Background
Survey firms map quarries, power lines and woodland from the air. They need a multirotor drone that carries a laser scanner low and slowly over ground a surveyor can't walk. We are a specialist maker selling through dealers, who train the crews and do the repairs. We expect to build 120 a year.

Goals
- Carry 3 kg of sensors, with their mounting, for 20 minutes in still air.
- Weigh 12.5 kg at take-off with the sensors fitted.
- Show the scanner the ground to 60 degrees on both sides of straight down.
- Give the survey antenna open sky, and keep rotor vibration out of the sensors.
- Stay in the air when one motor fails.
- If control is lost, come down at 6 m/s or less with the propellers stopped, even with the flight batteries dead. This must not be able to go off while people handle the aircraft.
- Let a dealer replace any damaged part with hand tools.

Constraints
- At most 2 m across, propellers included.
- Stand on a 15 degree slope, with 130 mm of air under everything that hangs. Take a level 5 g landing unharmed.
- Fly in dry weather up to 35 °C.
- Run on 22.2 V packs, which customers can already charge.
- Scanner: 16 beams in a 30 degree fan, 103 mm across and 72 mm long, 0.6 kg, turning about its own axis. Its base has a central 1/4-20 thread and two 4 mm dowel holes 88.9 mm apart.
- Also carried: an inertial unit of 60 x 70 x 42 mm, a 100 mm survey antenna and a downward colour camera.
- We have a general light-engineering shop for metal, plastics and sheet, with electronics assembly. Outside firms do casting, moulding, extrusion, pressing and coating. Neither we nor they make structural carbon fibre.

**Design reasoning**

**What the aircraft has to lift**

I start from the 12.5 kg wanted, but size for what the pieces add up to: about 15.2 kg with sensors and harness, and just under 16 kg with the full 3 kg aboard. That is 16 x 9.81 = 157 N. A 5 g landing puts 785 N on the feet.

**How many rotors survive a dead one**

When a motor stops, the opposite one has to throttle back to keep the aircraft level. With six rotors that leaves four at 157 / 4 = 39 N each. With eight it leaves six at 26 N, but four turning one way against two would spin the aircraft. So the opposite one keeps 23 N, the two beside it drop to 11.5 N each, and the other four lift 27.8 N each. A 600 W motor with an 18 inch propeller peaks at 31 N, so six rotors fail and eight pass. Four pairs stacked on four arms would be narrower, but the lower propellers work in the upper ones' wash and cost flight time.

The motors stand on a 675 mm radius. Neighbours are 517 mm apart, which leaves 60 mm between 457 mm discs, and the span is 1,350 + 457 = 1,807 mm.

**Motor, current and batteries**

At 15.2 kg each rotor lifts 18.6 N, for which I estimate 4,580 rpm and 0.41 N m. Peak thrust needs 0.69 N m. At 320 rpm per volt the motor gives 0.03 N m per ampere, so it draws about 14 A in hover and 24 A at the peak, where the speed controller limits it. With one motor out and a full rack, four of the others need 0.69 x 27.8 / 31 = 0.62 N m until the aircraft is down. A stator 8 mm long bears only 0.45 N m steadily. At 11 mm it bears 0.45 x 11 / 8 = 0.62 N m, for 0.4 kg more over eight motors. That leaves nothing in hand: direct drive is enough only if the heat test bears it out, or the stator must grow. Two 695 bearings carry the shaft, and a circlip under the lower one takes the thrust.

Hover takes about 86 A from the packs, less than the motors' sum, because the motors run at about 15.8 V of the 22.2 V. Two 16 Ah packs in parallel last 32 / 86 h, or 22 minutes to empty. Each arm has its own 30 A fuse, so a short in one leaves seven running.

**Arms and hub in aluminium**

Structural carbon isn't available, so the arms are 30 x 1 mm 6061 tube. A 31 N lift acts 447 mm beyond the socket: 13.9 N m on a section modulus of 639 mm³, or 22 MPa. A 25 mm tube would also be strong enough, but would bend 1.8 times as far. Carbon of the same size would save only about 0.4 kg over eight arms.

Each arm is held twice, by a clamp at radius 112 and a socket from 170 to 228. Both are screwed to two 2 mm 7075 plates set 36 mm apart. The plates have windows where nothing is fixed. The speed controller lies in the motor mount, with gap filler between its power stage and the metal cover.

**A scanner that looks down**

Hung upright, a 30 degree fan would look out to the horizon and miss the ground below. I lay the scanner's axis level, on the front of a box under the hub, so that it sweeps from side to side across the flight line. The legs stay outside its fan.

The rack hangs on eight hollow silicone bushes of 8 N/mm. I estimate that the lower four bear the weight and sag 0.7 mm, which gives √(9.81 / 0.0007) / 2π = 19 Hz, against 76 Hz from the rotors in hover. A washer under each pair can't pass the plate's hole if a bush tears.

The survey antenna could go on top, but would stand in the way of anything released upwards. It sits on a boom behind the hub, with its edge 85 mm outside the nearest propeller disc. On 50 mm posts the batteries would hide its sky towards the hub up to about 15 degrees, and canister and puck up to about 35. So its four posts are 260 mm long, and lift it level with the canister's top.

**Three splayed legs**

Three feet don't rock on rough ground, as four can. Upright legs would put the tipping edge 132 mm from the centre. With the mass near the arm plane, 482 mm up, the aircraft would tip at 15 degrees, with nothing in hand. A 20 degree splay moves the edge to 213 mm, and the limit to 24 degrees.

At 5 g each leg takes 262 N at a lever of 141 mm from its bracket: 37 N m, or 58 MPa in the same 30 mm tube. Blocks between the hub plates share the leg's moment between them.

**Coming down without power**

A 7 m² parachute with a drag coefficient of 1.2 lowers 16 kg at √(2 x 157 / (1.225 x 7 x 1.2)) = 5.5 m/s. It stands upright at the hub's centre with a battery on each side, so the packs balance and the canopy leaves inside the ring of propellers. The satellite puck on its mast stays below the canister's rim.

A coil spring starts with about 91 N and pushes for 160 mm. The lid's hook bears about 45 N and sits 2.4 mm past centre, so the load holds it shut with 0.11 N m. The link halves that, and with friction the servo needs about 0.06 N m of its 0.18.

The trigger has its own cell and fall sensor. It first cuts the motor signals, and opens the latch 0.5 s later. One pin holds the spring while the canopy is packed. A second blocks the hook on the ground and comes out last before flight.

With that pin out, tilting the aircraft by hand could fire the canopy. So the trigger stays locked until the flight controller unlocks it by a pulse, 3 m up. It locks again only once it has lain still for 5 s, and never because a pulse is missing. In the air it either shakes with the rotors or falls, so dead flight batteries don't lock it.

**Making 120 a year**

At 960 arm parts of a kind, dies don't pay, and shapes will still change.
- Arm sockets, motor mounts, clamps and brackets are milled from 6061. Slits are sawn, so their ends follow the saw's radius.
- Motor bases, bell caps and foot sockets are turned, then milled or drilled.
- Hub plates and small flat parts are laser-cut. Decks and the lower rack plate are routed from phenolic laminate.
- Housings, lid, piston and servo holder are printed in PA12.
- Only the foam feet need a mould, with draft on the saddle.

We buy stators, magnets, bearings, propellers, sensors, radios, servo, canopy and release pins.

**Wires that don't block repairs**

Supply and signal run inside each arm to a keyed plug that is small enough to pass the socket and clamp. The three phase wires have a plug in the mount's nose. With one motor out they carry 0.62 / 0.03 = 21 A, too much for a small 15 A plug, so this one is for 30 A. Battery leads drop through cord grips in the roof to M5 terminals, with a walled cell for each pole. Two yellow plugs are the isolator.

**Building and servicing**

Motors and arms are built on the bench. The lower plate takes sockets, clamps, brackets and electronics, then the arms, then the roof. Legs, payload and packed canister follow, and propellers go on last. The payload comes from below, and its antenna passes up between the two rear arms. That takes 290 mm, and only 154 are free, so the aircraft stands on blocks 140 mm high meanwhile. Once its bridle is untied and its servo lead unplugged, the canister comes off with four screws and uncovers a hatch to the boards. The motor mounts are levelled against the hub before their screws are tightened.

**Check against the brief**

- 3 kg of sensors: met. Eight rotors give 248 N, 1.6 times the full weight.
- 20 minutes with 3 kg: missed. A full rack leaves about 21 to empty, but 16.5 with a fifth of the charge kept back. Two 22 Ah packs would give 20 but add 1.35 kg, and at 17.3 kg the aircraft would need a stronger canopy than this one, which is for 16 kg, and with one motor out 27.8 x 17.3 / 16 = 30 N of a motor's 31, more than it bears steadily: does the buyer want them?
- 12.5 kg: missed, at about 15.2 kg. Shedding 2.7 kg takes more than a whole pack. With a full rack the canopy's 16 kg are used up, so nothing more can be added: will 15.2 kg do?
- 2 m across: met, 1.81 m.
- Scanner's view: met. Nothing stands in the fan within 60 degrees of straight down: the nearest pieces, the rear feet's ends, lie 17 degrees off its middle plane, and it ends at 15.
- Open sky: met. Only the canister's lid stands higher than the antenna's base, by 22 mm at a distance of 402 mm, which is 3 degrees. The long posts' sway has to be tested, and whether the canopy's lines can catch on the antenna when they stream backwards.
- Vibration: to be tested.
- One motor out: the thrust suffices. With the sensors as drawn the hardest-worked motors need 0.59 N m, and with a full rack 0.62, which is all that they bear steadily. Heat and control are to be tested.
- Descent at 6 m/s: 5.5 m/s calculated, but 5.7 in air of 35 °C, on an assumed drag coefficient. Sink rate, ejection and opening are to be tested, and a larger canopy fitted if it sinks too fast. The propellers should stand 0.05 + 0.45 = 0.5 s after the cut, just as the latch opens. Whether they also do with dead flight batteries isn't shown: braking has to be worked out, and the delay lengthened if need be.
- Safe handling: met while the safety pin is in, as the hook then turns only 3 of the 12 degrees to its crest. With it out, only the trigger's lock keeps a tilt by hand from firing the canopy, and after landing not until the aircraft has lain still for 5 s. Picked up sooner, it stays armed, so the pin must go in before anyone lifts it. Until then the need is missed: is such a rule enough for the buyer, or must the trigger also lock on command? That it holds on the ground, and doesn't lock in the air when the flight batteries die, has to be tested.
- Slope: met, 24 degrees. Clearance: met, 154 mm under the data antenna.
- 5 g landing: met in the leg tubes by calculation, with 58 MPa of the 240 at which 6061-T6 yields. Bracket screws and hub plates are still to be worked out. The whole aircraft is to be drop-tested.
- Dry weather: met, but the hub is open and must not fly in rain. 35 °C: the computer's heat spreader should reach about 68 of its 80 °C, to be tested. How hot motors and speed controllers run in that air has yet to be worked out.
- 22.2 V packs: met, with two 6S packs.
- Hand tools: missed for single pieces that are bonded or pressed in, so the dealer changes the whole motor, canister or leg. An arm may need the roof off, which has 40 screws. Will whole units do for the buyer?

One weak spot stays open. At full thrust each battery plug carries 98 A, above its steady 90 A but within its 120 A for 30 s. The flight controller must end full thrust by then, or stronger plugs be fitted. One pack alone carries hover, not full thrust. With a full rack hover takes 93 A, so the aircraft must then land at once, and it isn't shown that 30 s are enough.

**What holds up the release**

Three tests come first: the motors' heat with one of them dead, the trigger's lock on the ground and in the air, and the canopy's lines beside the raised antenna.

design.py (build123d, millimetres) builds the pieces and their assembly, and ends with product, the parts list, where each made piece names the folder of its shop programs. Its other words: bodies: what moves as one, the first standing still; joins: how the copies of a body hold; joints: a tree, each at 0 in the pose drawn; stops: copies that meet at the end of a range; loops: pins that close a linkage; springs: their two ends; cables: drawn only; order: each copy with the way it comes from, and how far; show: about six seconds of the product at work; carries: the load of its use; yearly: how many are made in a year; spec: the ratings, loads, sizes and flows of such a product; drives: what moves each axis; tools: tool points with their payload; balances: it walks, flies, swims or balances. Part 1 of 4:

FILE: design.py
"""Lidar mapping octocopter: eight direct-drive rotors, three fixed legs, a parachute canister and an underslung 16-beam lidar."""

import math

from build123d import *


# ---------------------------------------------------------------- screws
PITCH = {2: 0.4, 2.5: 0.45, 3: 0.5, 4: 0.7, 5: 0.8}  # ISO metric coarse
CLEAR = {2: 2.4, 2.5: 2.9, 3: 3.4, 4: 4.5}  # ISO 273 medium
CLOSE = {2.5: 2.6, 3: 3.1}  # holes in which a screw clocks a tube, or a pin slides
CAP_HEAD = {2: (3.8, 1.5), 2.5: (4.5, 2), 3: (5.5, 2.5), 4: (7, 3), 6.35: (9.5, 4.76)}  # diameter, key
BUTTON_HEAD = {2.5: (4.7, 1.4, 1.5), 3: (5.7, 1.65, 2), 4: (7.6, 2.2, 2.5), 5: (9.5, 2.75, 3)}  # diameter, height, key
LEAD_IN = 0.5  # chamfer at the mouth of a bore or the end of a spigot
EDGE_BREAK = 0.3  # on both sides of the hub plates' outlines and windows, cut but not drawn
BOND = 0.1  # play of a bonded seat, on the diameter
PRESS = 0.02  # interference of a press fit
PRINT_PLAY = 0.3  # running fit of a printed piece
TUBE_PLAY = 0.2  # of a bore on drawn tube, which may be 0.1 over its size

# ---------------------------------------------------------------- airframe
ARM_ANGLES = [22.5 + 45 * k for k in range(8)]
ARM_R, ARM_Z = 675, 482  # motor axes from the centre; arm plane above the floor
TUBE_D, TUBE_WALL = 30, 1
TUBE_BORE = TUBE_D + TUBE_PLAY
PLATE_T = 2.5
HUB_FLATS, HUB_GAP = 330, 36
HUB_T = 2
FLOOR_Z, ROOF_Z = ARM_Z - HUB_GAP / 2, ARM_Z + HUB_GAP / 2  # inner faces of the hub plates
UNDER_Z, TOP_Z = FLOOR_Z - HUB_T, ROOF_Z + HUB_T
LOBE_W, ROUTED_R = 44, 4
WINDOW_IN, WINDOW_OUT, HUB_SPOKE_W, WINDOW_CORNER, FLOOR_WINDOW_D = 58, 100, 14, 8, 70  # lightening round the centre
ARM_WINDOW, ARM_WINDOW_R, GAP_WINDOW, GAP_WINDOW_R = (38, 40), 141, (28, 40), 134  # lightening along the arms and between them
GROMMET_HOLE, GROMMET_BORE, GROMMET_D, GROMMET_LIP = 20, 15, 25, 2  # the leads' plugs pass the bore
FLOOR_GROMMETS, ROOF_GROMMET = [(76, 0), (61, 61)], (-72, 0)  # video and payload; puck and trigger
HATCH_D, HATCH_END, HATCH_W = 92, 70, 34  # under the canister: its air way, and the way to the sockets and battery terminals
GRIP_HOLE, GRIP_FLATS, GRIP_HEAD, GRIP_HEAD_T, GRIP_L, GRIP_CORD = 11.1, 10, 14.1, 6, 15, 6  # strain relief bushings of the battery leads
GRIP_X = (84, 100)  # a pair for each pack
STANDOFF_D, STANDOFF_R, STANDOFF_PITCH, STANDOFF_THREAD = 6, 157, 25, 7

SLEEVE_D, COLLAR_D, COLLAR_W = 33, 34, 7
LUG_W, LUG_DROP, LUG_END, LUG_BLEND = 10, 21.5, 24.5, 4.5
SLIT_W, SAW_D, SAW_DROP, SAW_END = 1.2, 40, 34, 14  # the slit and the saw's centre where it stops
SOCKET_R, SOCKET_L, SOCKET_SCREWS, SOCKET_THREAD = 170, 18, 28, 7
SOCKET_COLLARS, SOCKET_GROOVES, GROOVE_W, GROOVE_DEEP = (10, 33), (21, 24.5, 28), 1, 0.4
SOCKET_MID = SOCKET_R + SOCKET_L / 2
CLAMP_R, CLAMP_T, CLAMP_W, CLAMP_BOLTS, CLAMP_THREAD, JAW_THREAD = 112, 8, 46, 38, 7, 11  # inner root clamps
BAND_W, BAND_T, BAND_R, BAND_PITCH = 52, 0.3, 277, 106.5

MOUNT_BACK, MOUNT_NOSE, MOUNT_W, MOUNT_H = -53, 32, 36, 34  # about the motor's axis
MOUNT_WALL, MOUNT_WEB, MOUNT_POST, MOUNT_MOUTH, MOUNT_CORNER = 2, 3, 9, 22, 4.5
MOUNT_COLLARS, MOUNT_STOP, MOUNT_WIRE_WAY = (15, 30), 2, 20
LOCATOR_X = MOUNT_BACK - MOUNT_COLLARS[0] - COLLAR_W / 2
VENT_W, VENT_L, VENT_LEAN, VENT_PITCH, VENTS = 4.5, 21, 12, 9, 7
VENT_X = (MOUNT_BACK + MOUNT_NOSE) / 2
COVER_T, COVER_THREAD = 2, 5
COVER_SCREWS = [(x, y) for x in (MOUNT_BACK + MOUNT_POST / 2, MOUNT_NOSE - MOUNT_POST / 2) for y in (-14.5, 14.5)]
LAMP_L, LAMP_W, LAMP_H, LAMP_SCREWS = 9, 38, 9, 28
LAMP_X = MOUNT_NOSE + 0.5 + LAMP_L / 2
TUBE_FROM, TUBE_TO = CLAMP_R - 6, ARM_R + MOUNT_BACK - MOUNT_STOP
ARM_PLUG, ARM_PLUG_R, ARM_PINS = (18, 8, 24), 82, 7.2  # XT60 with two signal pins, which passes the arm's clamp and socket
PHASE_PLUG, PHASE_PLUG_Z, PHASE_PINS = (20, 8, 24), 4.5, 6  # three 3.5 mm pins, in the mount's nose
PHASE_PLUG_X = MOUNT_NOSE - PHASE_PLUG[2] / 2

# ---------------------------------------------------------------- motor, heights from its seat on the mount
MOTOR_BOLTS, MOTOR_CLIP_WAY = 25, 12  # four M3 on a 25 circle
BASE_FOOT_D, BASE_D, BASE_H, BASE_FLOOR, BASE_PAD, BASE_PAD_D, BASE_ROOM_D = 56, 64, 8, 3, 5, 33, 54
BASE_NOTCH_W, BASE_NOTCH_Z, BASE_VENT_D, BASE_VENT_R, SPOKES = 11, 4, 9, 21.75, 6
BOSS_D, BOSS_TOP, SHOULDER_D, LAND_D = 17, 28.5, 20, 11
BEARING_BORE, BEARING_D, BEARING_W, BEARING_SPLIT = 5, 13, 4, 7.6  # 695-ZZ
BEARING_Z = (4, BOSS_TOP - BEARING_W)
SPACER_D, SPACER_H = 7, 1.5
STATOR_D, STATOR_Z, STACK, SLOTS, POLES = 60, 12, 11, 24, 28
YOKE_D, YOKE_W, TOOTH_W, SHOE_W, SHOE_T, COIL_T, AIR_GAP = 41, 3, 2.4, 6, 1.4, 1.4, 0.4
BELL_D, BELL_BORE, BELL_Z, BELL_TOP = 68, 65, 9, 30
BELL_GROOVES = (13, 16.3, 19.6, 22.9, 26.2)
MAGNET_W, MAGNET_Z, MAGNET_H = 5.6, 11.5, 12
CAP_SPIGOT, CAP_PRESSED = 5.5, 2.5  # the ring is pressed on the upper band and bonded on the lower
CAP_ROOM_D, CAP_CEILING_D, CAP_CONE_Z, SEAT_D, SEAT_Z = 62, 46, 37, 24, 38
CAP_CEILING = BOSS_TOP + SPACER_H
CAP_VENT_IN, CAP_VENT_OUT, CAP_SPOKE_W, CAP_VENT_CORNER = 15, 29, 6, 2.5
SHAFT_END, SHAFT_HEAD_D, SHAFT_HEAD_H, HEAD_ROOM_D, PILOT_D, PILOT_PLAY, PILOT_H = 0.7, 7, 1.5, 7.6, 4, 0.03, 6.5
CLIP_T, CLIP_GROOVE, CLIP_SLOT, CLIP_LUG, CLIP_B, CLIP_GAP = 0.6, 4.8, 0.7, 2.5, 1.1, 0.8  # DIN 471 5 x 0.6
CLIP_Z = BEARING_Z[0] - SPACER_H - CLIP_T

# ---------------------------------------------------------------- propellers, carbon, 18 x 6.1 inch
PROP_D, PROP_HUB_D, PROP_HUB_H, PROP_SCREWS, PROP_PLATE_T = 457, 24, 4.5, 12, 1.5
BLADE_LAND = 0.5  # thickness of both edges
BLADE = [  # radius, leading edge, trailing edge, height of the leading edge, blade angle, thickness
    (8.5, 7, -7, 2.25, 0, 3.6), (16, 7.5, -7.5, 2.6, 3, 3.8), (26, 8.5, -10, 3.8, 14, 4), (40, 10, -20, 4.8, 21, 4),
    (56, 11, -29, 5, 21, 3.8), (75, 12, -32, 5, 18, 3.5), (100, 12, -30, 4.8, 14, 3.2), (125, 11, -27, 4.5, 11, 2.9), (150, 10, -24, 4.2, 9.5, 2.6),
    (175, 9, -21, 3.9, 8, 2.3), (200, 7, -17, 3.6, 7, 2), (217, 4, -14, 3.3, 6.5, 1.7), (PROP_D / 2, -1, -10, 2.8, 6, 1.3)]
PROP_ANGLES = [65, 49, 150, 45, 88, 83, -43, -42]

# ---------------------------------------------------------------- legs
LEG_ANGLES, LEG_R, LEG_SPLAY = [0, 120, 240], 148, 20
HEAD_W, HEAD_L, HEAD_CORNER, BRACKET_L, BRACKET_D, BRACKET_STOP, BRACKET_WAY = 42, 24, 6, 61, 35, 18, 26
BRACKET_SEAM_Z, BRACKET_SEAM_ARC, GROOVE_SAW_D = -54, 270, 32  # a ring that runs out on each side of the rib
BRACKET_SCREWS, BRACKET_THREAD = [(x, y) for x in (-14, 10) for y in (-16, 16)], 10.5
BLOCK_L, BLOCK_W, BLOCK_EYE_D, BLOCK_FOOT, BLOCK_HEAD_ROOM = 35, 10, 14, 6, 7.5  # between the hub plates: it shares a leg's moment between them
BLOCK_SIDES = [(0, -1), (0, 1), (1, 1), (2, -1)]  # leg, and the side of its bracket that no arm crosses
RIB_W, RIB_OUT, RIB_SCREW_X, RIB_SCREW_Z, BRACKET_SAW_END = 10, 26, 22.5, (-36, -54), -39
FOOT_D, FOOT_L, FOOT_DRAFT, FOOT_EDGE, FOOT_RING_D, SADDLE_D, SADDLE_H = 32, 135, 1.5, 2.5, 22, 31, 17
FOOT_TUBE_D, FOOT_TUBE_L = 12, 131
FOOT_BORE, FOOT_SEAT_D = 11.6, 17.5  # the foam grips tube and spigot
CUP_D, CUP_H, CUP_FLOOR, SPIGOT_D, SPIGOT_BORE, SPIGOT_END = 33, 14, 2, 18, 14, -9
LEG_L = (UNDER_Z - FOOT_D / 2) / math.cos(math.radians(LEG_SPLAY))
LEG_TUBE_L = LEG_L - BRACKET_STOP - SADDLE_H - CUP_FLOOR
FOOT_BOLT_Z = SADDLE_H + (CUP_FLOOR + CUP_H) / 2

# ---------------------------------------------------------------- boards and radios
BOARD_T, BOARD_CORNER, BOARD_HOLE = 1.6, 2, {2.5: 2.7, 3: 3.2}
ESC_L, ESC_W, ESC_SCREWS = 64, 30, [(-28.5, 11.5), (28.5, -11.5)]
ESC_ENDS, ESC_END_W = (-40, 41.5), 18  # it runs on between the mount's corner posts
CLINCH_D, CLINCH_L = 4.2, 4  # M2.5 clinch standoffs, flush below the cover
ESC_PAD, ESC_PAD_X = (24, 28), 14  # gap filler under the bridge: it cures in place, and so doesn't bend the board
ESC_SUPPLY = {"plus": (-36.6, 4), "minus": (-36.6, -4), "signal": (-29, -11)}
ESC_PHASES, ESC_LAMP = [(8, 0), (15, 0), (22, 0)], (-22, -12.5)
PDB_W, PDB_T, PDB_LIFT, PDB_SCREWS = 106, 2, 5, [(x, y) for x in (-40, 40) for y in (-19.5, 19.5)]
PDB_PORTS, PORT_PITCH, SIGNAL_IN = [(36, 47), (12, 47), (-12, 47), (-36, 47), (-36, -47), (-12, -47), (12, -47), (36, -47)], 9, 9
PDB_BATTERY, PORT_HOLE = {"plus": (42, 8), "minus": (42, -8)}, 2.4
TERMINAL_W, TERMINAL_H, TERMINAL_THREAD, TERMINAL_PINS, TERMINAL_PITCH, TERMINAL_HOLE, TERMINAL_PIN_L = 13, 8, 7, 5, 2.54, 1.5, 3.5  # M5 press-fit terminals, 5 x 5 pins
RING_W, RING_T, RING_PALM, RING_END, RING_BARREL_D, RING_BARREL_L = 10, 2, 7.5, 22, 6.8, 9  # 10 mm2 ring terminals, two back to back on each; they pass the cord grips' holes
HOUSING_WALL, HOUSING_END, HOUSING_H, HOUSING_FLOOR, HOUSING_SCREWS = 1.5, 68, 18, 2, [(59, 0), (65, 0)]  # a cell for each battery pole
LINER_T, LINER_CORNER, HUB_SPACER_D = 0.5, 20, 6  # film between the board's pins and the metal floor
PDB_PLUGS = {"motors": (-14, 31), "power": (-14, -31), "payload": (24, 31), "video": (6, 31), "trigger": (-42, 0)}
PDB_Z = FLOOR_Z + PDB_LIFT
SHELF_L, SHELF_W, SHELF_LIFT, SHELF_NOTCH, SHELF_HEAD_ROOM = 90, 50, 10, (24, 29), 7
SHELF_Z = PDB_Z + PDB_T + SHELF_LIFT
DAMPER, DAMPERS = (14, 12, 2), [(x, y) for x in (-12, 12) for y in (-16, 16)]
FC_L, FC_W, FC_SCREWS = 60, 44, [(x, y) for x in (-26.5, 26.5) for y in (-18.5, 18.5)]
FC_PLUGS = {"motors": (-10, 18.5), "service": (11, 18.5), "power": (-10, -18.5), "radio": (11, -18.5), "compass": (-26.5, 0)}
CASE_WALL, CASE_PLAY, CASE_H, CASE_BOSS_D, CASE_BOARD_Z, CASE_MOUTHS = 1.5, 1, 11, 5, 3.5, (40, 14)
CASE_Z = SHELF_Z + PLATE_T + DAMPER[2]
FC_LAMP, FC_LAMP_HOLE = (-18, 9), 5  # the status lamp is seen through the lid when the canister is off
SYNC_L, SYNC_W, SYNC_Z, SYNC_SCREWS = 80, 32, 279, [(x, y) for x in (-36, 36) for y in (-12, 12)]
SYNC_PLUGS = {"power": (-24, 9), "lidar": (-9, 9), "inertial": (7, 9), "computer": (23, 9), "camera": (23, -9), "radio": (-24, -9)}
RADIO_W, RADIO_H, SMA_D, SMA_PITCH, SMA_L, SMA_NUT, JACK_HOLE = 24, 12, 6.35, 0.706, 11, (8, 2), 6.5  # SMA jack, 1/4-36
HUB_RADIOS = [(0, -136), (104, 0)]
WHIP_KNUCKLE, WHIP_L, WHIP_D, WHIP_TIP_D, WHIP_LEAN = 20, 138, 12, 5, 11
MUSHROOM_D, MUSHROOM_H, MUSHROOM_STEM = 42, 26, 42

# ---------------------------------------------------------------- batteries, mast
DECK_LIFT = 5  # a deck for each pack
DECK_Z = TOP_Z + DECK_LIFT
DECK_TOP = DECK_Z + PLATE_T
PACK_L, PACK_W, PACK_H, PACK_EDGE, PACK_X, PACK_Y = 190, 68, 88, 4, 4, 92.5
STRIP_L, STRIP_W, STRIP_T, STRIP_Y = 180, 10, 1, 26  # rubber under the packs
STOP_L, STOP_W, STOP_H, STOP_FLOOR, STOP_SCREWS, PACK_PLAY, NUT_ROOM_D = 14, 44, 9, 2, 30, 1, 8.5  # a stop at each end of a pack, in which the deck's nuts are sunk
STOP_X = (PACK_L + STOP_L) / 2 + PACK_PLAY
PACK_Z = DECK_TOP + STRIP_T
DECK_HOLES = [(sx * STOP_X, sy * STOP_SCREWS / 2) for sx in (1, -1) for sy in (-1, 1)]
DECK_SCREWS = [(PACK_X + x, side * PACK_Y + y) for side in (-1, 1) for x, y in DECK_HOLES]
STRAP_W, STRAP_T, STRAP_X = 24, 1.2, (-27, 1)
XT90, XT90_AT = (21, 10, 36), [((112, -11, 594), 0), ((115, 64, 605), -42)]
BALANCE_PLUG, BALANCE_AT = (20, 6, 10), [(108, -50, 547), (108, 75, 540)]
MAST_AT, MAST_D, MAST_TOP = (-125.5, -52), 4, 668
MAST_BASE_D, MAST_BASE_T, MAST_STEM_D, MAST_BASE_H, MAST_BASE_THREAD, MAST_GRIP = 22, 3, 9, 26, 7.5, 12
PUCK_LEAD_D, TIE_W, TIE_T, TIE_HEAD, TIE_Z = 3, 2.5, 1, (3.6, 5, 4.7), (606, 540)  # the lead is tied to the mast
PUCK_D, PUCK_H, PUCK_CUP_D, PUCK_CUP_H = 56, 17, 16, 9

# ---------------------------------------------------------------- parachute canister, its hinge toward +y of its own frame
CAN_TURN, CAN_D, CAN_BORE, CAN_SLEEVE_D, CAN_STEP_Z = -45, 100, 97, 104, 630
CAN_PLAY, CAN_SHORT = 0.4, 0.5  # bond line on laminate tube; one tube is the whole barrel, and ends just under the lid
CAN_FLOOR, CAN_SPIGOT, CAN_SPIGOT_WALL, CAN_BOLTS, CAN_EAR_W = 2.5, 10, 1.5, 114, 10
CAN_VENT_IN, CAN_VENT_OUT, CAN_SPOKE_W, CAN_SPOKES = 26.5, 44.5, 8, 4  # 3,400 mm2 let air in behind the piston
ROOF_NUT_D, ROOF_NUT_HOLE, ROOF_NUT_H = 6.3, 4.2, 1.5  # M3 self-clinching nuts
RIM_Z, RIM_H, LID_T, RIM_SCREW_ANGLES = 709, 10, 3, (45, 135, 225, 315)
RIM_LUG_W, RIM_LUG_T, HOLDER_SCREWS = 8, 3, [(-15.5, -60), (15.5, -60)]  # the lugs that locate the latch
BRIDLE_D, BRIDLE_IN, BRIDLE_Y = 3, 41, -8.5
BRIDLE_NOTCHES = {1: 3, -1: 1}  # side of the lid, and the legs that leave by the notch in its edge
LID_RIBS, LID_RIB_H, LID_RIB_R = [(-24, 5), (0, 10), (24, 5)], 11, 47.5  # place and width of each rib under the lid
NECK_W, NECK_T, NECK_IN, NECK_RAMP = 24, 6, 34, 8  # where ear and tongue join the lid, thickened for printed nylon
HINGE_Y, HINGE_Z, KNUCKLE_R, PIN_D = 59, 714, 4, 3
FORK_IN, FORK_OUT, FORK_ROOT, FORK_END, FORK_DROP, FORK_BLEND = 12.5, 17.5, 53.5, 64, 4, 2.2
LID_OPEN, BUFFER_W, BUFFER_T = 165, 20, 3  # the ear's heel lands on rubber at the foot of the fork
TONGUE_W, TONGUE_SLOT, TONGUE_IN, CHEEK_R, STUD_D, STUD_H, STUD_X = 12, 5, 52.6, 4, 4, 7, 47
ROLLER_D, ROLLER_W, ROLLER_BOSS_D, ROLLER_Z = 7, 3, 4.2, 708.5  # 683-ZZ in the lid's tongue
HOOK_Y, HOOK_Z, HOOK_PIN_L, HOOK_T, HOOK_W, HOOK_TAIL, TAIL_W = -60, 697, 20, 2, 4, (-17, -9.5), 5  # the hook's own pin, and from there the link's hole
PIN_SCREW, PIN_FLOAT, KNOCK_OUT_D = (3.9, 9.5), 0.5, 2  # the hook's pin is solid, and lies in a drilled blind hole behind a screw
SAFETY_D, SAFETY_HOLE, SAFETY_L, SAFETY_ARM, SAFETY_PLAY, SAFETY_BOSS_D, SAFETY_BOSS_END = 4, 4.3, 30, 8, 0.3, 8.5, 5.5  # the safety pin lies under the hook's tail, behind the holder
BEAK_LEAN, BEAK_PLAY, BEAK_RAMP = 12, 0.5, (3, 1)  # the roller seats 2.4 past centre, and passes the crest with play
LATCH_Y, LATCH_Z, LATCH_OPEN = -58.5, 667, 75  # the servo's axis; its swing turns the hook by 40 degrees
HORN_R, HORN_HUB_D, LINK_D, LINK_HOLE, LINK_SET, LINK_TAIL, LINK_BEND = 10, 7.5, 1.2, 1.4, 3, 5, 1.8
LINK_RUN = (HOOK_Y + HOOK_TAIL[0] - LATCH_Y + HORN_R, HOOK_Z + HOOK_TAIL[1] - LATCH_Z)
LINK_L = math.hypot(*LINK_RUN)
HOBBY_SERVO_CL = 22.8  # case length
HOBBY_SERVO_W = 12.2  # case width
HOBBY_SERVO_EARS = 32.3  # length over the ears
HOBBY_SERVO_ET = 2.5  # ear thickness
HOBBY_SERVO_HX = 27.8  # pitch of the ear holes along the case
HOBBY_SERVO_HY = 0  # pitch of the ear holes across the case; 0 if one hole an ear
HOBBY_SERVO_HOLE = 2  # ear hole
HOBBY_SERVO_UP = 6.8  # case top above the ears' underside
HOBBY_SERVO_DOWN = 15.9  # case bottom below the ears' underside
HOBBY_SERVO_AX = 6.1  # output's axis from the nearer end of the case
HOBBY_SERVO_BOSS = 11.6  # collar round the output, diameter
HOBBY_SERVO_BH = 4  # collar's height
HOBBY_SERVO_GEAR = 5.6  # second round cover beside the collar, diameter
HOBBY_SERVO_SPLINE = 4.8  # output spline's outer diameter
HOBBY_SERVO_TEETH = 21  # spline teeth
HOBBY_SERVO_SH = 3  # spline's height above the collar
HOBBY_SERVO_SCREW = 2  # horn screw's thread
HOBBY_SERVO_WIRE = 1.1  # width of one wire in the flat lead
SERVO_MID, SERVO_TOP = HOBBY_SERVO_AX - HOBBY_SERVO_CL / 2, HOBBY_SERVO_UP + HOBBY_SERVO_BH + HOBBY_SERVO_SH
SERVO_SCREWS, SERVO_LEAD = (SERVO_MID - HOBBY_SERVO_HX / 2, SERVO_MID + HOBBY_SERVO_HX / 2), HOBBY_SERVO_DOWN - 4
HORN_BORE, HORN_ROOT_D, HORN_TOOTH = 4.4, 4.85, 0.25  # the micro servo's 21-tooth spline
SPLINE_RUNOUT = 0.4  # the horn's teeth seat where the grooves end
SERVO_X = SERVO_TOP  # the ears' seat, from the plane of hook and horn
HOLDER_L, HOLDER_OUT, HOLDER_IN, HOLDER_Z, BRIDGE_Z = 18, -64.6, -38, 655, (692, 701)
TRIGGER, TRIGGER_X, TRIGGER_SCREWS = (44, 28, 16), -112, [(-16, 0), (16, 0)]  # on the roof, behind the canister
SPRING_D, SPRING_WIRE, SPRING_COILS, SPRING_FREE, SPRING_FITTED = 47, 2.8, 11, 215, 55
GUIDE_D, GUIDE_H, GUIDE_WALL = 40.8, 6, 2  # a spigot in each end of the spring
PISTON_D, PISTON_T, PISTON_WALL, PISTON_SKIRT, PISTON_EDGE, CANOPY_D = 96, 2, 1.6, 43, 1, 95
BEAM_W, BEAM_H, TUNNEL_Z, TETHER_D, TETHER_HOLE, TETHER_HOLES = 9, 7, 4.5, 2, 3, 10  # the cocking pin runs through a beam under the piston's crown
COCKING_D, COCKING_HOLE, COCKING_L, COCKING_HEAD, COCKING_TAB, COCKING_EYE, COCKING_RING = 5, 5.2, 107, (8, 2), (3, 8), 2.4, (22, 1.5)  # between the packs
SPRING_Z = TOP_Z + CAN_FLOOR
PISTON_Z = SPRING_Z + SPRING_FITTED
COCKING_Z, CANOPY_Z = PISTON_Z + TUNNEL_Z, PISTON_Z + BEAM_H + PISTON_T

# ---------------------------------------------------------------- payload rack and boom
HANGERS = [(x, y) for x in (76, -116) for y in (-77, 77)]
BAR_L, BAR_W, BAR_H, BAR_SCREWS, BAR_THREAD, BAR_EYES, BAR_EYE_D = 40, 10, 11, 17, 7, 30, 4
POST_D, POST_THREAD = 8, 9
POST_COLLAR_D, POST_COLLAR_T, CATCH_WASHER = 14, 1.5, (15, 4.3, 1.2)  # the washer can't pass the plate's hole, should a bush tear
ISOLATOR_D, ISOLATOR_T, ISOLATOR_WALL, ISOLATOR_BORE = 15, 8, 1.2, 7  # hollow, 8 N/mm: the rack sags 0.7 and swings at 19 Hz, against 76 Hz of the rotors
ISOLATOR_FOOT, ISOLATOR_SEAT, ISOLATOR_WAIST, ISOLATOR_LIP = 10, 14, 12, 1
RACK_Z, RACK_MARGIN, RACK_WINDOW = 412.5, 12, (140, 38)  # underside of the upper rack plate
RACK_POSTS = [(x, y) for x in (64, -72) for y in (-73, 73)]
HANGER_END = RACK_Z - ISOLATOR_T
BOOM_D, BOOM_FROM, BOOM_TO, BOOM_CLAMP_W, BOOM_CLAMP_H, BOOM_BOLTS = 25, -406, 0, 40, 30, 33
BOOM_BORE = BOOM_D + TUBE_PLAY
BOOM_Z = RACK_Z + PLATE_T + BOOM_CLAMP_H / 2
AERIAL_X, AERIAL_PLATE, AERIAL_POST_H = -368, (94, 52), 260  # the posts lift the antenna level with the canister's top
AERIAL_POSTS = [(x, y) for x in (-40, 40) for y in (-20, 20)]
RACK_CLAMPS, END_CLAMPS = (-108, -12), (AERIAL_X - 27, AERIAL_X + 27)
AERIAL_Z = BOOM_Z + BOOM_CLAMP_H / 2
AERIAL_D, AERIAL_BASE_H, AERIAL_H = 100, 12, 28  # survey antenna

# ---------------------------------------------------------------- payload box and sensors
BOX_BACK, BOX_FRONT, BOX_W, BOX_H, BOX_TOP = -97, -15, 110, 104, 358
END_T, SIDE_T, SIDE_RIM, SIDE_RIB, SIDE_POCKET, BOX_THREAD, BOX_SCREW_Y, BOX_SCREW_Z = 6, 3, 7, 4, 1.5, 7, 40, 44
BOX_L, BOX_X, BOX_Z, BOX_BOTTOM = BOX_FRONT - BOX_BACK, (BOX_FRONT + BOX_BACK) / 2, BOX_TOP - BOX_H / 2, BOX_TOP - BOX_H
END_W, END_X, END_POCKET = BOX_W - 2 * SIDE_T, (BOX_BACK + END_T / 2, BOX_FRONT - END_T / 2), 1.5
SHELF_FRONT, RACK_EAR, CABLE_SLOT = 58, 16, (-82, 12, 50)  # lower rack plate: its front edge, ears, and slot over the box
TRAY_H, TRAY_PROUD, TRAY_WALL, TRAY_FLOOR, TRAY_SLOT, TRAY_SLOT_Y = 14, 2, 3, 2, (16, 4), 22
TRAY_Z = BOX_BOTTOM - TRAY_H
EYE_L, EYE_W, EYE_D, EYE_HOLE, EYE_Z = 31, 9, 13, 7, 248
LIDAR_D, LIDAR_L, LIDAR_BASE, LIDAR_CAP, LIDAR_X, LIDAR_Z = 103, 72, 18, 15, 1, 304
LIDAR_THREAD, LIDAR_HOLE, LIDAR_DOWELS, DOWEL_D, DOWEL_DEEP = 6.35, 6.6, 88.9, 4, 6
NOSE_D, NOSE_WALL, NOSE_FLOOR = 96, 2.5, 3
IMU, IMU_PLUG, IMU_X, IMU_SCREWS = (60, 70, 42), (14, 26, 28), -43, [(x, y) for x in (-16, 16) for y in (-28, 28)]
INTERFACE, INTERFACE_X, INTERFACE_SCREWS = (44, 64, 24), 26, [(0, -26), (0, 26)]
COMPUTER_L, COMPUTER_W, COMPUTER_H, COMPUTER_Z = 87, 50, 24, 324
SPREADER_T, COMPUTER_PAD, COMPUTER_PAD_T = 6, (70, 46), 0.4  # its heat spreader lies on the box's back, on a pad that is squeezed from 0.5
FINS, FIN_PITCH, FIN_T, FIN_OUT, FIN_SUNK = 9, 8, 1.5, 8, 3  # behind the box: its 13 W leave by 0.067 m2, so the spreader reaches 68 of its 80 C in still air of 35 C
COMPUTER_SCREWS = [(x, y) for x in (-40, 40) for y in (-21.5, 21.5)]
CAMERA_W, CAMERA_H, LENS_D, LENS_L, CAMERA_X = 40, 26, 18, 6, -52
CAMERA_SCREWS = [(x, y) for x in (-15, 15) for y in (-15, 15)]
DATA_RADIO_AT = (-41, 292)  # x and z on the far side plate
PAYLOAD_PLUG, PAYLOAD_PLUG_AT, SENSOR_PLUG, SENSOR_PLUG_AT = (16, 8, 24), (82, -54, 393), (14, 10, 13), (84, -86, 354)
VIDEO_PLUG, VIDEO_PLUG_AT = (8, 5, 16), (48, -40, 436)

LOW = (Align.CENTER, Align.CENTER, Align.MIN)
HIGH = (Align.CENTER, Align.CENTER, Align.MAX)
UP, DOWN, FLIP = (0, 0, 1), (0, 0, -1), Rot(180, 0, 0)


def facing(origin, way, x=None):
    """A place whose z points along way."""
    return Plane(origin, x_dir=x, z_dir=way).location


def turned_xy(angle, x, y=0):
    c, s = math.cos(math.radians(angle)), math.sin(math.radians(angle))
    return (x * c - y * s, x * s + y * c)


def half_section(*points):
    """The sketch of a turned piece, from (radius, z) points."""
    with BuildSketch(Plane.XZ) as section:
        with BuildLine():
            Polyline(*points, close=True)
        make_face()
    return section.sketch


def tapped(d, depth):
    """A blind thread below z = 0, drilled two pitches deeper."""
    core = (d - PITCH[d]) / 2
    with BuildPart() as hole:
        Cylinder(d / 2, depth, align=HIGH)
        Cylinder(core, depth + 2 * PITCH[d], align=HIGH)
    return hole.part


def lead_in(d):
    """The chamfer at the mouth of a bore that runs down from z = 0."""
    with BuildPart() as cone:
        Cone(d / 2 - LEAD_IN, d / 2 + LEAD_IN, 2 * LEAD_IN, align=HIGH)
    return cone.part


def corners_at(sketch, points):
    return [v for v in sketch.vertices() if any(math.dist((v.X, v.Y), p) < 0.01 for p in points)]


def tube(d, bore, length):
    with BuildPart() as piece:
        with BuildSketch():
            Circle(d / 2)
            Circle(bore / 2, mode=Mode.SUBTRACT)
        extrude(amount=length)
    return piece.part


def block(size, edge):
    with BuildPart() as piece:
        Box(*size)
        fillet(piece.edges(), edge)
    return piece.part


def bare_board(length, width, holes, d, thickness=BOARD_T):
    with BuildPart() as board:
        with BuildSketch():
            RectangleRounded(length, width, BOARD_CORNER)
            with Locations(*holes):
                Circle(d / 2, mode=Mode.SUBTRACT)
        extrude(amount=thickness)
    return board.part


# ================================================================ standard parts
def make_cap_screw(d, length):
    head, key = CAP_HEAD[d]
    with BuildPart() as screw:
        Cylinder(head / 2, d, align=LOW)
        Cylinder(d / 2, length, align=HIGH)
        with BuildSketch(Plane.XY.offset(d)):
            RegularPolygon(key / 2, 6, major_radius=False)
        extrude(amount=-d / 2, mode=Mode.SUBTRACT)
    return screw.part


def make_button_screw(d, length):
    head, high, key = BUTTON_HEAD[d]
    with BuildPart() as screw:
        revolve(half_section((0, -length), (d / 2, -length), (d / 2, 0), (head / 2, 0), (head / 2, 0.15 * high), (0.42 * head, 0.55 * high), (0.7 * key, high), (0, high)))
        with BuildSketch(Plane.XY.offset(high)):
            RegularPolygon(key / 2, 6, major_radius=False)
        extrude(amount=-0.6 * high, mode=Mode.SUBTRACT)
    return screw.part


def make_tapping_screw(d, length):
    with BuildPart() as screw:
        revolve(half_section((0, -length), (0.2, -length), (d / 2, 0.8 * d - length), (d / 2, 0), (0.95 * d, 0), (0.95 * d, 0.48 * d), (0.64 * d, 0.83 * d), (0, 0.83 * d)))
    return screw.part


def make_lock_nut():  # ISO 10511 M3
    with BuildPart() as nut:
        with BuildSketch():
            RegularPolygon(2.75, 6, major_radius=False)
        extrude(amount=2.4)
        Cylinder(2.6, 4, align=LOW)
        Hole(1.5)
    return nut.part


def make_roof_nut():  # its knurl sinks into the plate, and is drawn as fitted
    with BuildPart() as nut:
        Cylinder(ROOF_NUT_D / 2, ROOF_NUT_H, align=LOW)
        Cylinder(ROOF_NUT_HOLE / 2, ROOF_NUT_H, align=HIGH)
        Hole(1.5)
    return nut.part


def make_battery_terminal():  # its square pins, 1.6 over the corners, are drawn as fitted
    with BuildPart() as terminal:
        Box(TERMINAL_W, TERMINAL_W, TERMINAL_H, align=LOW)
        with Locations((0, 0, TERMINAL_H)):
            Hole(2.5, TERMINAL_THREAD)  # M5
        with GridLocations(TERMINAL_PITCH, TERMINAL_PITCH, TERMINAL_PINS, TERMINAL_PINS):
            Cylinder(TERMINAL_HOLE / 2, TERMINAL_PIN_L, align=HIGH)
    return terminal.part


def make_ring_terminal():
    """The palm's flat back lies on z = 0; the lead leaves along x."""
    r, barrel = RING_BARREL_D / 2, RING_END - RING_BARREL_L
    with BuildPart() as ring:
        with BuildSketch():
            Circle(RING_W / 2)
            Rectangle(RING_PALM, RING_W, align=(Align.MIN, Align.CENTER))
            Circle(2.65, mode=Mode.SUBTRACT)  # for M5
        extrude(amount=RING_T)
        for x, width, high in ((RING_PALM, RING_W, RING_T), (barrel, RING_BARREL_D, RING_BARREL_D)):
            with BuildSketch(Plane.YZ.offset(x)):
                RectangleRounded(width, high, 0.4 * high, align=(Align.CENTER, Align.MIN))
        loft()
        with Locations(facing((barrel, 0, r), (1, 0, 0))):
            Cylinder(r - 0.1, RING_BARREL_L, align=LOW)
    return ring.part


def make_dowel(d, length):
    with BuildPart() as dowel:
        Cylinder(d / 2, length, align=LOW)
        chamfer(dowel.edges().filter_by(GeomType.CIRCLE), d / 10)
    return dowel.part


def make_spring_pin(d, length):  # ISO 8752, as fitted
    with BuildPart() as pin:
        Cylinder(d / 2, length, align=LOW)
        chamfer(pin.edges().filter_by(GeomType.CIRCLE), 0.3)
        Hole(0.3 * d)
        Box(0.12 * d, d, length, align=(Align.CENTER, Align.MAX, Align.MIN), mode=Mode.SUBTRACT)
    return pin.part


def make_cord_grip():
    """Its head lies on z = 0; the flats face x."""
    shank, tail, behind = GRIP_HOLE / 2 - 0.1, GRIP_HEAD_T - GRIP_L, -HUB_T - 0.1
    with BuildPart() as grip:
        revolve(half_section((0, 0), (shank, 0), (shank, behind), (shank + 0.6, behind), (shank - 0.8, tail), (0, tail)))
        Box(GRIP_FLATS - 0.2, 2 * GRIP_HOLE, 2 * GRIP_L, mode=Mode.INTERSECT)
        Box(0.3, 2 * GRIP_HOLE, -tail, align=HIGH, mode=Mode.SUBTRACT)  # between the halves
        with BuildSketch():
            Circle(GRIP_HEAD / 2)
            Rectangle(GRIP_FLATS + 2.4, GRIP_HEAD, mode=Mode.INTERSECT)
        extrude(amount=GRIP_HEAD_T)
        fillet(grip.faces().sort_by(Axis.Z)[-1].edges(), 0.8)
        Hole(GRIP_CORD / 2)
    return grip.part


def make_grommet():
    """The plate lies from z = 0 up."""
    bore, groove, r = GROMMET_BORE / 2, GROMMET_HOLE / 2, GROMMET_D / 2
    low, high = -GROMMET_LIP, HUB_T + GROMMET_LIP
    with BuildPart() as grommet:
        revolve(half_section((bore, low), (r, low), (r, 0), (groove, 0), (groove, HUB_T), (r, HUB_T), (r, high), (bore, high)))
        rims = grommet.edges().filter_by(GeomType.CIRCLE).group_by(Axis.Z)
        fillet(rims[0] + rims[-1], 0.8)
    return grommet.part


PUCK_LEAD_X = -(MAST_D + PUCK_LEAD_D) / 2


def make_cable_tie():
    """Drawn tight round the mast, at the origin, and the lead beside it."""
    with BuildPart() as tie:
        with Locations((MAST_D / 2 + TIE_HEAD[0] / 2, 0)):
            Box(*TIE_HEAD)
        fillet(tie.edges().filter_by(Axis.X), 0.8)
        for grow, mode in ((TIE_T, Mode.ADD), (0, Mode.SUBTRACT)):
            with BuildSketch():
                SlotCenterPoint((PUCK_LEAD_X / 2, 0), (0, 0), MAST_D + 2 * grow)
            extrude(amount=TIE_W / 2, both=True, mode=mode)
    return tie.part


def make_tube_bush(d, hole):
    seat = d / 2 - TUBE_WALL + 0.25
    with BuildPart() as bush:
        revolve(half_section((hole / 2, 0), (hole / 2, 2), (d / 2 - 1, 2), (d / 2, 1), (d / 2, 0), (seat, 0), (seat, -7), (seat - 1, -8), (seat - 2, -8), (seat - 2, 0)))
    return bush.part


def make_circlip():
    inner = CLIP_GROOVE / 2
    with BuildPart() as ring:
        with BuildSketch():
            with Locations((0, 0.2 * CLIP_B)):
                Circle(inner + 0.8 * CLIP_B)
            Rectangle(CLIP_GAP + 3.4, inner + CLIP_LUG, align=(Align.CENTER, Align.MAX))
            Circle(inner + CLIP_LUG, mode=Mode.INTERSECT)
            Circle(inner, mode=Mode.SUBTRACT)
            Rectangle(CLIP_GAP, 2 * (inner + CLIP_LUG), align=(Align.CENTER, Align.MAX), mode=Mode.SUBTRACT)
            with Locations((-1.25, -3.7), (1.25, -3.7)):
                Circle(0.5, mode=Mode.SUBTRACT)
        extrude(amount=CLIP_T)
    return ring.part


# ================================================================ hub
SOCKET_HOLES = [turned_xy(a, SOCKET_MID, s * SOCKET_SCREWS / 2) for a in ARM_ANGLES for s in (-1, 1)]
CLAMP_HOLES, PINCH_HOLES = ([turned_xy(a, CLAMP_R, s * CLAMP_BOLTS / 2) for a in ARM_ANGLES] for s in (-1, 1))
STANDOFFS = [turned_xy(a, STANDOFF_R, s * STANDOFF_PITCH) for a in (0, 90, 180, 270) for s in (-1, 0, 1)]
LEG_HOLES = [turned_xy(a, LEG_R + x, y) for a in LEG_ANGLES for x, y in BRACKET_SCREWS]
BLOCK_HOLES = [turned_xy(LEG_ANGLES[k], LEG_R + x, y) for k, side in BLOCK_SIDES for x, y in BRACKET_SCREWS if y * side > 0]
BLOCK_X, BLOCK_Y = (BRACKET_SCREWS[0][0] + BRACKET_SCREWS[-1][0]) / 2, BRACKET_SCREWS[-1][1]
BLOCK_SCREWS = BRACKET_SCREWS[-1][0] - BRACKET_SCREWS[0][0]
BLOCK_TOPS = [turned_xy(LEG_ANGLES[k], LEG_R + BLOCK_X, side * BLOCK_Y) for k, side in BLOCK_SIDES]
GRIPS = [(x, y) for x in GRIP_X for _, y in PDB_BATTERY.values()]
BARS = [Pos(x, y) * Rot(0, 0, math.degrees(math.atan2(y, x)) + 90) for x, y in HANGERS]
BAR_HOLES = [tuple((bar * Pos(s * BAR_SCREWS / 2, 0)).position)[:2] for bar in BARS for s in (-1, 1)]
CAN_EARS = [ARM_ANGLES[k] for k in (0, 3, 4, 7)]
CAN_HOLES = [turned_xy(a, CAN_BOLTS / 2) for a in CAN_EARS]
TRIGGER_HOLES = [(TRIGGER_X + x, y) for x, y in TRIGGER_SCREWS]


def hub_window():
    """Between two spokes, which lie under the arms."""
    slope = math.radians(ARM_ANGLES[0])
    inner, outer = ((r * math.sin(slope) - HUB_SPOKE_W / 2) / math.cos(slope) for r in (WINDOW_IN, WINDOW_OUT))
    with BuildSketch() as window:
        Polygon((WINDOW_IN, -inner), (WINDOW_OUT, -outer), (WINDOW_OUT, outer), (WINDOW_IN, inner), align=None)
        fillet(window.vertices(), WINDOW_CORNER)
    return window.sketch


def hub_outline(inner, arms, gaps):
    """What both hub plates share: an octagon with a lobe under each arm socket, screw holes, and windows wherever nothing is fixed."""
    window = hub_window()
    with BuildSketch() as plate:
        RegularPolygon(HUB_FLATS / 2, 8, major_radius=False, rotation=ARM_ANGLES[0])
        with PolarLocations(SOCKET_R, 8, ARM_ANGLES[0]):
            Rectangle(2 * SOCKET_L, LOBE_W)
        fillet(plate.vertices(), ROUTED_R)
        with Locations(*[Rot(0, 0, a) for a in inner]):
            add(window, mode=Mode.SUBTRACT)
        with Locations(*[Rot(0, 0, ARM_ANGLES[k]) * Pos(ARM_WINDOW_R, 0) for k in arms]):
            RectangleRounded(*ARM_WINDOW, WINDOW_CORNER, mode=Mode.SUBTRACT)
        with Locations(*[Rot(0, 0, a) * Pos(GAP_WINDOW_R, 0) for a in gaps]):
            RectangleRounded(*GAP_WINDOW, WINDOW_CORNER, mode=Mode.SUBTRACT)
        with Locations(*SOCKET_HOLES, *CLAMP_HOLES, *STANDOFFS):
            Circle(CLEAR[3] / 2, mode=Mode.SUBTRACT)
    return plate.sketch


def make_lower_hub_plate():
    with BuildPart() as plate:
        extrude(hub_outline(inner=range(90, 360, 45), arms=(0, 1, 6, 7), gaps=(90, 180)), HUB_T)
        Hole(FLOOR_WINDOW_D / 2)
        with Locations(*PDB_SCREWS, *BAR_HOLES, *PINCH_HOLES):
            Hole(CLEAR[3] / 2)
        with Locations(*LEG_HOLES, *HANGERS):
            Hole(CLEAR[4] / 2)
        with Locations(*HUB_RADIOS):
            Hole(JACK_HOLE / 2)  # SMA bulkhead
        with Locations(*FLOOR_GROMMETS):
            Hole(GROMMET_HOLE / 2)
    return plate.part


def make_upper_hub_plate():
    with BuildPart() as plate:
        extrude(hub_outline(inner=(45, 90, 135, 225, 270, 315), arms=(0, 1, 2, 3, 5, 6, 7), gaps=(90, 270)), HUB_T)
        with BuildSketch(mode=Mode.PRIVATE) as grip_hole:
            Circle(GRIP_HOLE / 2)
            Rectangle(GRIP_FLATS, GRIP_HEAD, mode=Mode.INTERSECT)
            fillet(grip_hole.vertices().filter_by(lambda v: abs(v.Y) > 1), 2.2)
        with BuildSketch(mode=Mode.PRIVATE) as grip_holes:
            with Locations(*GRIPS):
                add(grip_hole.sketch)
        extrude(grip_holes.sketch, HUB_T, mode=Mode.SUBTRACT)
        with BuildSketch() as hatch:
            Circle(HATCH_D / 2)
            Rectangle(HATCH_END, HATCH_W, align=(Align.MIN, Align.CENTER))
            fillet(hatch.vertices().filter_by(lambda v: abs(v.Y) > 1), ROUTED_R)
        extrude(amount=HUB_T, mode=Mode.SUBTRACT)
        with Locations(*DECK_SCREWS, *TRIGGER_HOLES):
            Hole(CLEAR[3] / 2)
        with Locations(*CAN_HOLES):
            Hole(ROOF_NUT_HOLE / 2)
        with Locations(MAST_AT, *BLOCK_TOPS):
            Hole(CLEAR[4] / 2)
        with Locations(ROOF_GROMMET):
            Hole(GROMMET_HOLE / 2)
    return plate.part


def make_floor_liner():
    with BuildPart() as liner:
        with BuildSketch():
            RectangleRounded(PDB_W, PDB_W, LINER_CORNER)
            with Locations(*PDB_SCREWS):
                Circle(HUB_SPACER_D / 2 + PRINT_PLAY, mode=Mode.SUBTRACT)
        extrude(amount=LINER_T)
    return liner.part


def post(d, length, thread, depth):
    with BuildPart() as piece:
        Cylinder(d / 2, length, align=LOW)
        chamfer(piece.edges().filter_by(GeomType.CIRCLE), 0.3)
        with Locations(facing((0, 0, 0), (0, 0, -1)), (0, 0, length)):
            add(tapped(thread, depth), mode=Mode.SUBTRACT)
    return piece.part


def make_hub_standoff():
    return post(STANDOFF_D, HUB_GAP, 3, STANDOFF_THREAD)


def make_root_clamp():
    """The tube lies along x. The side at -y is screwed to both plates; the bolt at +y comes up through the floor and draws the upper jaw down."""
    with BuildPart() as clamp:
        with BuildSketch(Plane.YZ) as profile:
            Rectangle(CLAMP_W, HUB_GAP)
            chamfer(profile.vertices(), LEAD_IN)
            Circle(TUBE_BORE / 2, mode=Mode.SUBTRACT)
            Rectangle(CLAMP_W, SLIT_W, align=(Align.MIN, Align.CENTER), mode=Mode.SUBTRACT)
        extrude(amount=CLAMP_T / 2, both=True)
        with Locations(facing((CLAMP_T / 2, 0, 0), (1, 0, 0))):
            add(lead_in(TUBE_BORE), mode=Mode.SUBTRACT)
        with Locations(facing((0, CLAMP_BOLTS / 2, 0), DOWN)):
            Cylinder(CLEAR[3] / 2, HUB_GAP, align=LOW, mode=Mode.SUBTRACT)
            add(tapped(3, JAW_THREAD), mode=Mode.SUBTRACT)
        with Locations(*[facing((0, -CLAMP_BOLTS / 2, z * HUB_GAP / 2), (0, 0, z)) for z in (-1, 1)]):
            add(tapped(3, CLAMP_THREAD), mode=Mode.SUBTRACT)
    return clamp.part


def make_distribution_board():
    with BuildPart() as board:
        add(bare_board(PDB_W, PDB_W, PDB_SCREWS, BOARD_HOLE[3], PDB_T))
        with Locations(*PDB_BATTERY.values()):
            with GridLocations(TERMINAL_PITCH, TERMINAL_PITCH, TERMINAL_PINS, TERMINAL_PINS):
                Hole(TERMINAL_HOLE / 2)
        with Locations(*PDB_PORTS):
            with GridLocations(PORT_PITCH, 0, 2, 1):
                Hole(PORT_HOLE / 2)
    return board.part


POLE_X, POLE_Y = PDB_BATTERY["plus"]
CELL_W, HOUSING_BACK = TERMINAL_W + 2 * PRINT_PLAY, POLE_X - TERMINAL_W / 2

HOUSING_W = 2 * (POLE_Y + HOUSING_WALL) + CELL_W
FROM_X = (Align.MIN, Align.CENTER, Align.MIN)


def make_terminal_housing():
    """It stands on the board with its eyes round two spacers, under the shelf. A wall parts the poles, and the rings' barrels lie in troughs, so that they can't turn."""
    eyes, barrel = [p for p in PDB_SCREWS if p[0] > 0], RING_END - RING_BARREL_L + PRINT_PLAY
    with BuildPart() as housing:
        with Locations((HOUSING_BACK, 0)):
            Box(HOUSING_END - HOUSING_BACK, HOUSING_W, HOUSING_H, align=FROM_X)
        fillet(housing.edges().filter_by(Axis.Z).group_by(Axis.X)[-1], BOARD_CORNER)
        with Locations(*[(0, s * (POLE_Y + CELL_W / 2), SHELF_LIFT) for s in (-1, 1)]):  # the shelf lies here
            Box(SHELF_L + 2 * PRINT_PLAY, CELL_W, HOUSING_H, align=LOW, mode=Mode.SUBTRACT)
        with Locations(*eyes):
            Cylinder((HUB_SPACER_D + PRINT_PLAY) / 2 + HOUSING_WALL, SHELF_LIFT, align=LOW)
            Hole((HUB_SPACER_D + PRINT_PLAY) / 2)
        with Locations(*PDB_BATTERY.values()):
            Box(CELL_W, CELL_W, HOUSING_H, align=LOW, mode=Mode.SUBTRACT)
            with Locations((0, 0, HOUSING_FLOOR)):
                Box(barrel, CELL_W, HOUSING_H, align=FROM_X, mode=Mode.SUBTRACT)
                Box(HOUSING_END, RING_BARREL_D + 2 * PRINT_PLAY, HOUSING_H, align=FROM_X, mode=Mode.SUBTRACT)
        with Locations(*[(x, y, HOUSING_H) for x, y in HOUSING_SCREWS]):
            Hole(0.9, HOUSING_H / 2)
    return housing.part


def make_terminal_cover():
    """z = 0 lies on the housing; a skirt shuts the cells down to the shelf."""
    back, skirt = HOUSING_BACK - PRINT_PLAY - HOUSING_WALL, HOUSING_H - SHELF_LIFT - PLATE_T - PRINT_PLAY
    with BuildPart() as cover:
        with BuildSketch() as outline:
            with Locations((back, 0)):
                RectangleRounded(HOUSING_END - back, HOUSING_W, BOARD_CORNER, align=FROM_X[:2])
        extrude(amount=HOUSING_WALL)
        with BuildSketch():
            add(outline.sketch)
            Rectangle(SHELF_L, HOUSING_W, mode=Mode.INTERSECT)
            with Locations((back + HOUSING_WALL, 0)):
                Rectangle(HOUSING_END, HOUSING_W - 2 * HOUSING_WALL, align=FROM_X[:2], mode=Mode.SUBTRACT)
        extrude(amount=-skirt)
        with Locations(*HOUSING_SCREWS):
            Hole(CLEAR[2] / 2)
    return cover.part


def make_controller_shelf():
    with BuildPart() as shelf:
        with BuildSketch() as outline:
            Rectangle(SHELF_L, SHELF_W)
            with Locations((-SHELF_L / 2, 0), (SHELF_L / 2, 0)):
                Rectangle(*SHELF_NOTCH, mode=Mode.SUBTRACT)
            fillet(outline.vertices(), ROUTED_R)
        extrude(amount=PLATE_T)
        with Locations(*PDB_SCREWS):
            Hole(CLEAR[3] / 2)
        with Locations(*FC_SCREWS):  # the case's screw heads stay clear as it moves on its pads
            Hole(SHELF_HEAD_ROOM / 2)
    return shelf.part


def make_damping_pad():
    with BuildPart() as pad:
        with BuildSketch():
            RectangleRounded(*DAMPER[:2], 1)
        extrude(amount=DAMPER[2])
    return pad.part


def make_flight_controller():
    return bare_board(FC_L, FC_W, FC_SCREWS, BOARD_HOLE[2.5])


CASE_L, CASE_W = FC_L + 2 * (CASE_PLAY + CASE_WALL), FC_W + 2 * (CASE_PLAY + CASE_WALL)


def make_controller_case():
    with BuildPart() as case:
        with BuildSketch():
            RectangleRounded(CASE_L, CASE_W, ROUTED_R)
        extrude(amount=CASE_H)
        with BuildSketch(Plane.XY.offset(CASE_WALL)):
            RectangleRounded(CASE_L - 2 * CASE_WALL, CASE_W - 2 * CASE_WALL, ROUTED_R - CASE_WALL)
        extrude(amount=CASE_H, mode=Mode.SUBTRACT)
        with Locations((0, 0, CASE_BOARD_Z + 1)):  # mouths for the plugs
            Box(CASE_MOUTHS[0], 2 * CASE_W, CASE_H, align=LOW, mode=Mode.SUBTRACT)
            Box(CASE_L, CASE_MOUTHS[1], CASE_H, align=(Align.MAX, Align.CENTER, Align.MIN), mode=Mode.SUBTRACT)
        with Locations(*FC_SCREWS):
            Cylinder(CASE_BOSS_D / 2, CASE_BOARD_Z, align=LOW)
            Hole(1.3)
    return case.part


def make_controller_lid():
    post_h = CASE_H - CASE_BOARD_Z - BOARD_T
    with BuildPart() as lid:
        with BuildSketch():
            RectangleRounded(CASE_L, CASE_W, ROUTED_R)
            with Locations(FC_LAMP):
                Circle(FC_LAMP_HOLE / 2, mode=Mode.SUBTRACT)
        extrude(amount=CASE_WALL)
        with Locations(*FC_SCREWS):
            Cylinder(CASE_BOSS_D / 2, post_h, align=HIGH)
            Cylinder(0.9, post_h, align=HIGH, mode=Mode.SUBTRACT)
    return lid.part


def make_radio():
    with BuildPart() as radio:
        Box(RADIO_W, RADIO_W, RADIO_H, align=LOW)
        fillet(radio.edges().filter_by(Axis.Z), 2)
        Cylinder(SMA_D / 2, SMA_L, align=HIGH)
    return radio.part


def make_jack_nut():
    with BuildPart() as nut:
        with BuildSketch():
            RegularPolygon(SMA_NUT[0] / 2, 6, major_radius=False)
            Circle(SMA_D / 2, mode=Mode.SUBTRACT)
        extrude(amount=SMA_NUT[1])
    return nut.part


def whip(lean):
    """A hinged whip; its plug's mouth is at z = 0 and it hangs toward -z, leaning toward -x."""
    with BuildPart() as antenna:
        Cylinder(4.75, WHIP_KNUCKLE, align=HIGH)
        with Locations((0, 0, -WHIP_KNUCKLE)):
            Sphere(WHIP_D / 2 + 0.3)
        with Locations(Pos(0, 0, -WHIP_KNUCKLE) * Rot(0, lean, 0)):
            Cone(WHIP_TIP_D / 2, WHIP_D / 2, WHIP_L, align=HIGH)
        Hole(SMA_D / 2, 6)
    return antenna.part


def make_control_whip():
    return whip(WHIP_LEAN)


def make_data_whip():
    return whip(90)


def make_mushroom_antenna():
    r, top, end = MUSHROOM_D / 2, -MUSHROOM_STEM, -MUSHROOM_STEM - MUSHROOM_H
    with BuildPart() as antenna:
        revolve(half_section((0, 0), (4.5, 0), (4.5, -10), (2.5, -10), (2.5, -25), (6, -27), (6, -37), (4.5, -38), (4.5, top), (r - 4, top - 2), (r, top - 7), (0.6 * r, end), (0, end)))
        fillet(antenna.edges().filter_by(GeomType.CIRCLE).filter_by(lambda e: e.radius > 10), 3)
        Hole(SMA_D / 2, 6)
    return antenna.part


# ================================================================ arms
def pinch_sleeve(collars):
    """A slit sleeve along x from 0, with a collar and a pinch lug at each station; the bore follows."""
    root = -math.sqrt(COLLAR_D**2 - LUG_W**2) / 2
    with BuildSketch(Plane.YZ) as collar:
        Circle(COLLAR_D / 2)
        Rectangle(LUG_W, LUG_END, align=(Align.CENTER, Align.MAX))
        fillet(corners_at(collar, [(-LUG_W / 2, root), (LUG_W / 2, root)]), LUG_BLEND)
        chamfer(corners_at(collar, [(-LUG_W / 2, -LUG_END), (LUG_W / 2, -LUG_END)]), LEAD_IN)
    with BuildPart() as sleeve:
        with BuildSketch(Plane.YZ):
            Circle(SLEEVE_D / 2)
        extrude(amount=collars[-1])
        for x in collars:
            extrude(collar.sketch.moved(Pos(x, 0, 0)), COLLAR_W)
        with BuildSketch(Plane.XZ):
            with Locations((SAW_END + SAW_D / 2, -SAW_DROP)):
                SlotCenterToCenter(SAW_D, SAW_D)
        extrude(amount=SLIT_W / 2, both=True, mode=Mode.SUBTRACT)
        with Locations(*[facing((x + COLLAR_W / 2, 0, -LUG_DROP), (0, 1, 0)) for x in collars]):
            Cylinder(CLEAR[2.5] / 2, LUG_W, align=LOW, mode=Mode.SUBTRACT)
            Cylinder(1.25, LUG_W, align=HIGH, mode=Mode.SUBTRACT)  # M2.5
    return sleeve.part


SOCKET_END = SOCKET_L + SOCKET_COLLARS[-1] + COLLAR_W


def make_arm_socket():
    with BuildPart() as socket:
        with BuildSketch(Plane.YZ):
            RectangleRounded(HUB_GAP, HUB_GAP, 1)
        extrude(amount=SOCKET_L)
        with Locations((SOCKET_L, 0, 0)):
            add(pinch_sleeve(SOCKET_COLLARS))
        with BuildSketch(*[Plane.YZ.offset(SOCKET_L + x) for x in SOCKET_GROOVES]):
            Circle(COLLAR_D / 2)
            Circle(SLEEVE_D / 2 - GROOVE_DEEP, mode=Mode.SUBTRACT)
        extrude(amount=GROOVE_W, mode=Mode.SUBTRACT)
        with Locations(facing((SOCKET_END, 0, 0), (1, 0, 0))):
            Hole(TUBE_BORE / 2)
            add(lead_in(TUBE_BORE), mode=Mode.SUBTRACT)
        with Locations(facing((SOCKET_L / 2, 0, 0), (0, 1, 0))):
            Hole(CLOSE[3] / 2)  # cross bolt
        with Locations(*[facing((SOCKET_L / 2, y * SOCKET_SCREWS / 2, z * HUB_GAP / 2), (0, 0, z)) for y in (-1, 1) for z in (-1, 1)]):
            add(tapped(3, SOCKET_THREAD), mode=Mode.SUBTRACT)
    return socket.part


def make_arm_tube():
    """Its holes hold the motor's axis within 0.6 degrees; the mount is levelled against the hub before its pinch screws are tightened."""
    with BuildPart() as arm:
        with BuildSketch(Plane.YZ):
            Circle(TUBE_D / 2)
            Circle(TUBE_D / 2 - TUBE_WALL, mode=Mode.SUBTRACT)
        extrude(amount=TUBE_TO - TUBE_FROM)
        with Locations(facing((SOCKET_MID - TUBE_FROM, 0, 0), (0, 1, 0))):
            Hole(CLOSE[3] / 2)
        with Locations((ARM_R + LOCATOR_X - TUBE_FROM, 0, TUBE_D / 2)):
            Hole(CLOSE[2.5] / 2, 3)
    return arm.part


def make_marker_band():
    return tube(TUBE_D + 2 * BAND_T, TUBE_D, BAND_W)


MOUNT_END = MOUNT_BACK - MOUNT_COLLARS[-1] - COLLAR_W
MOTOR_SCREWS = [turned_xy(a, MOTOR_BOLTS / 2) for a in (45, 135, 225, 315)]
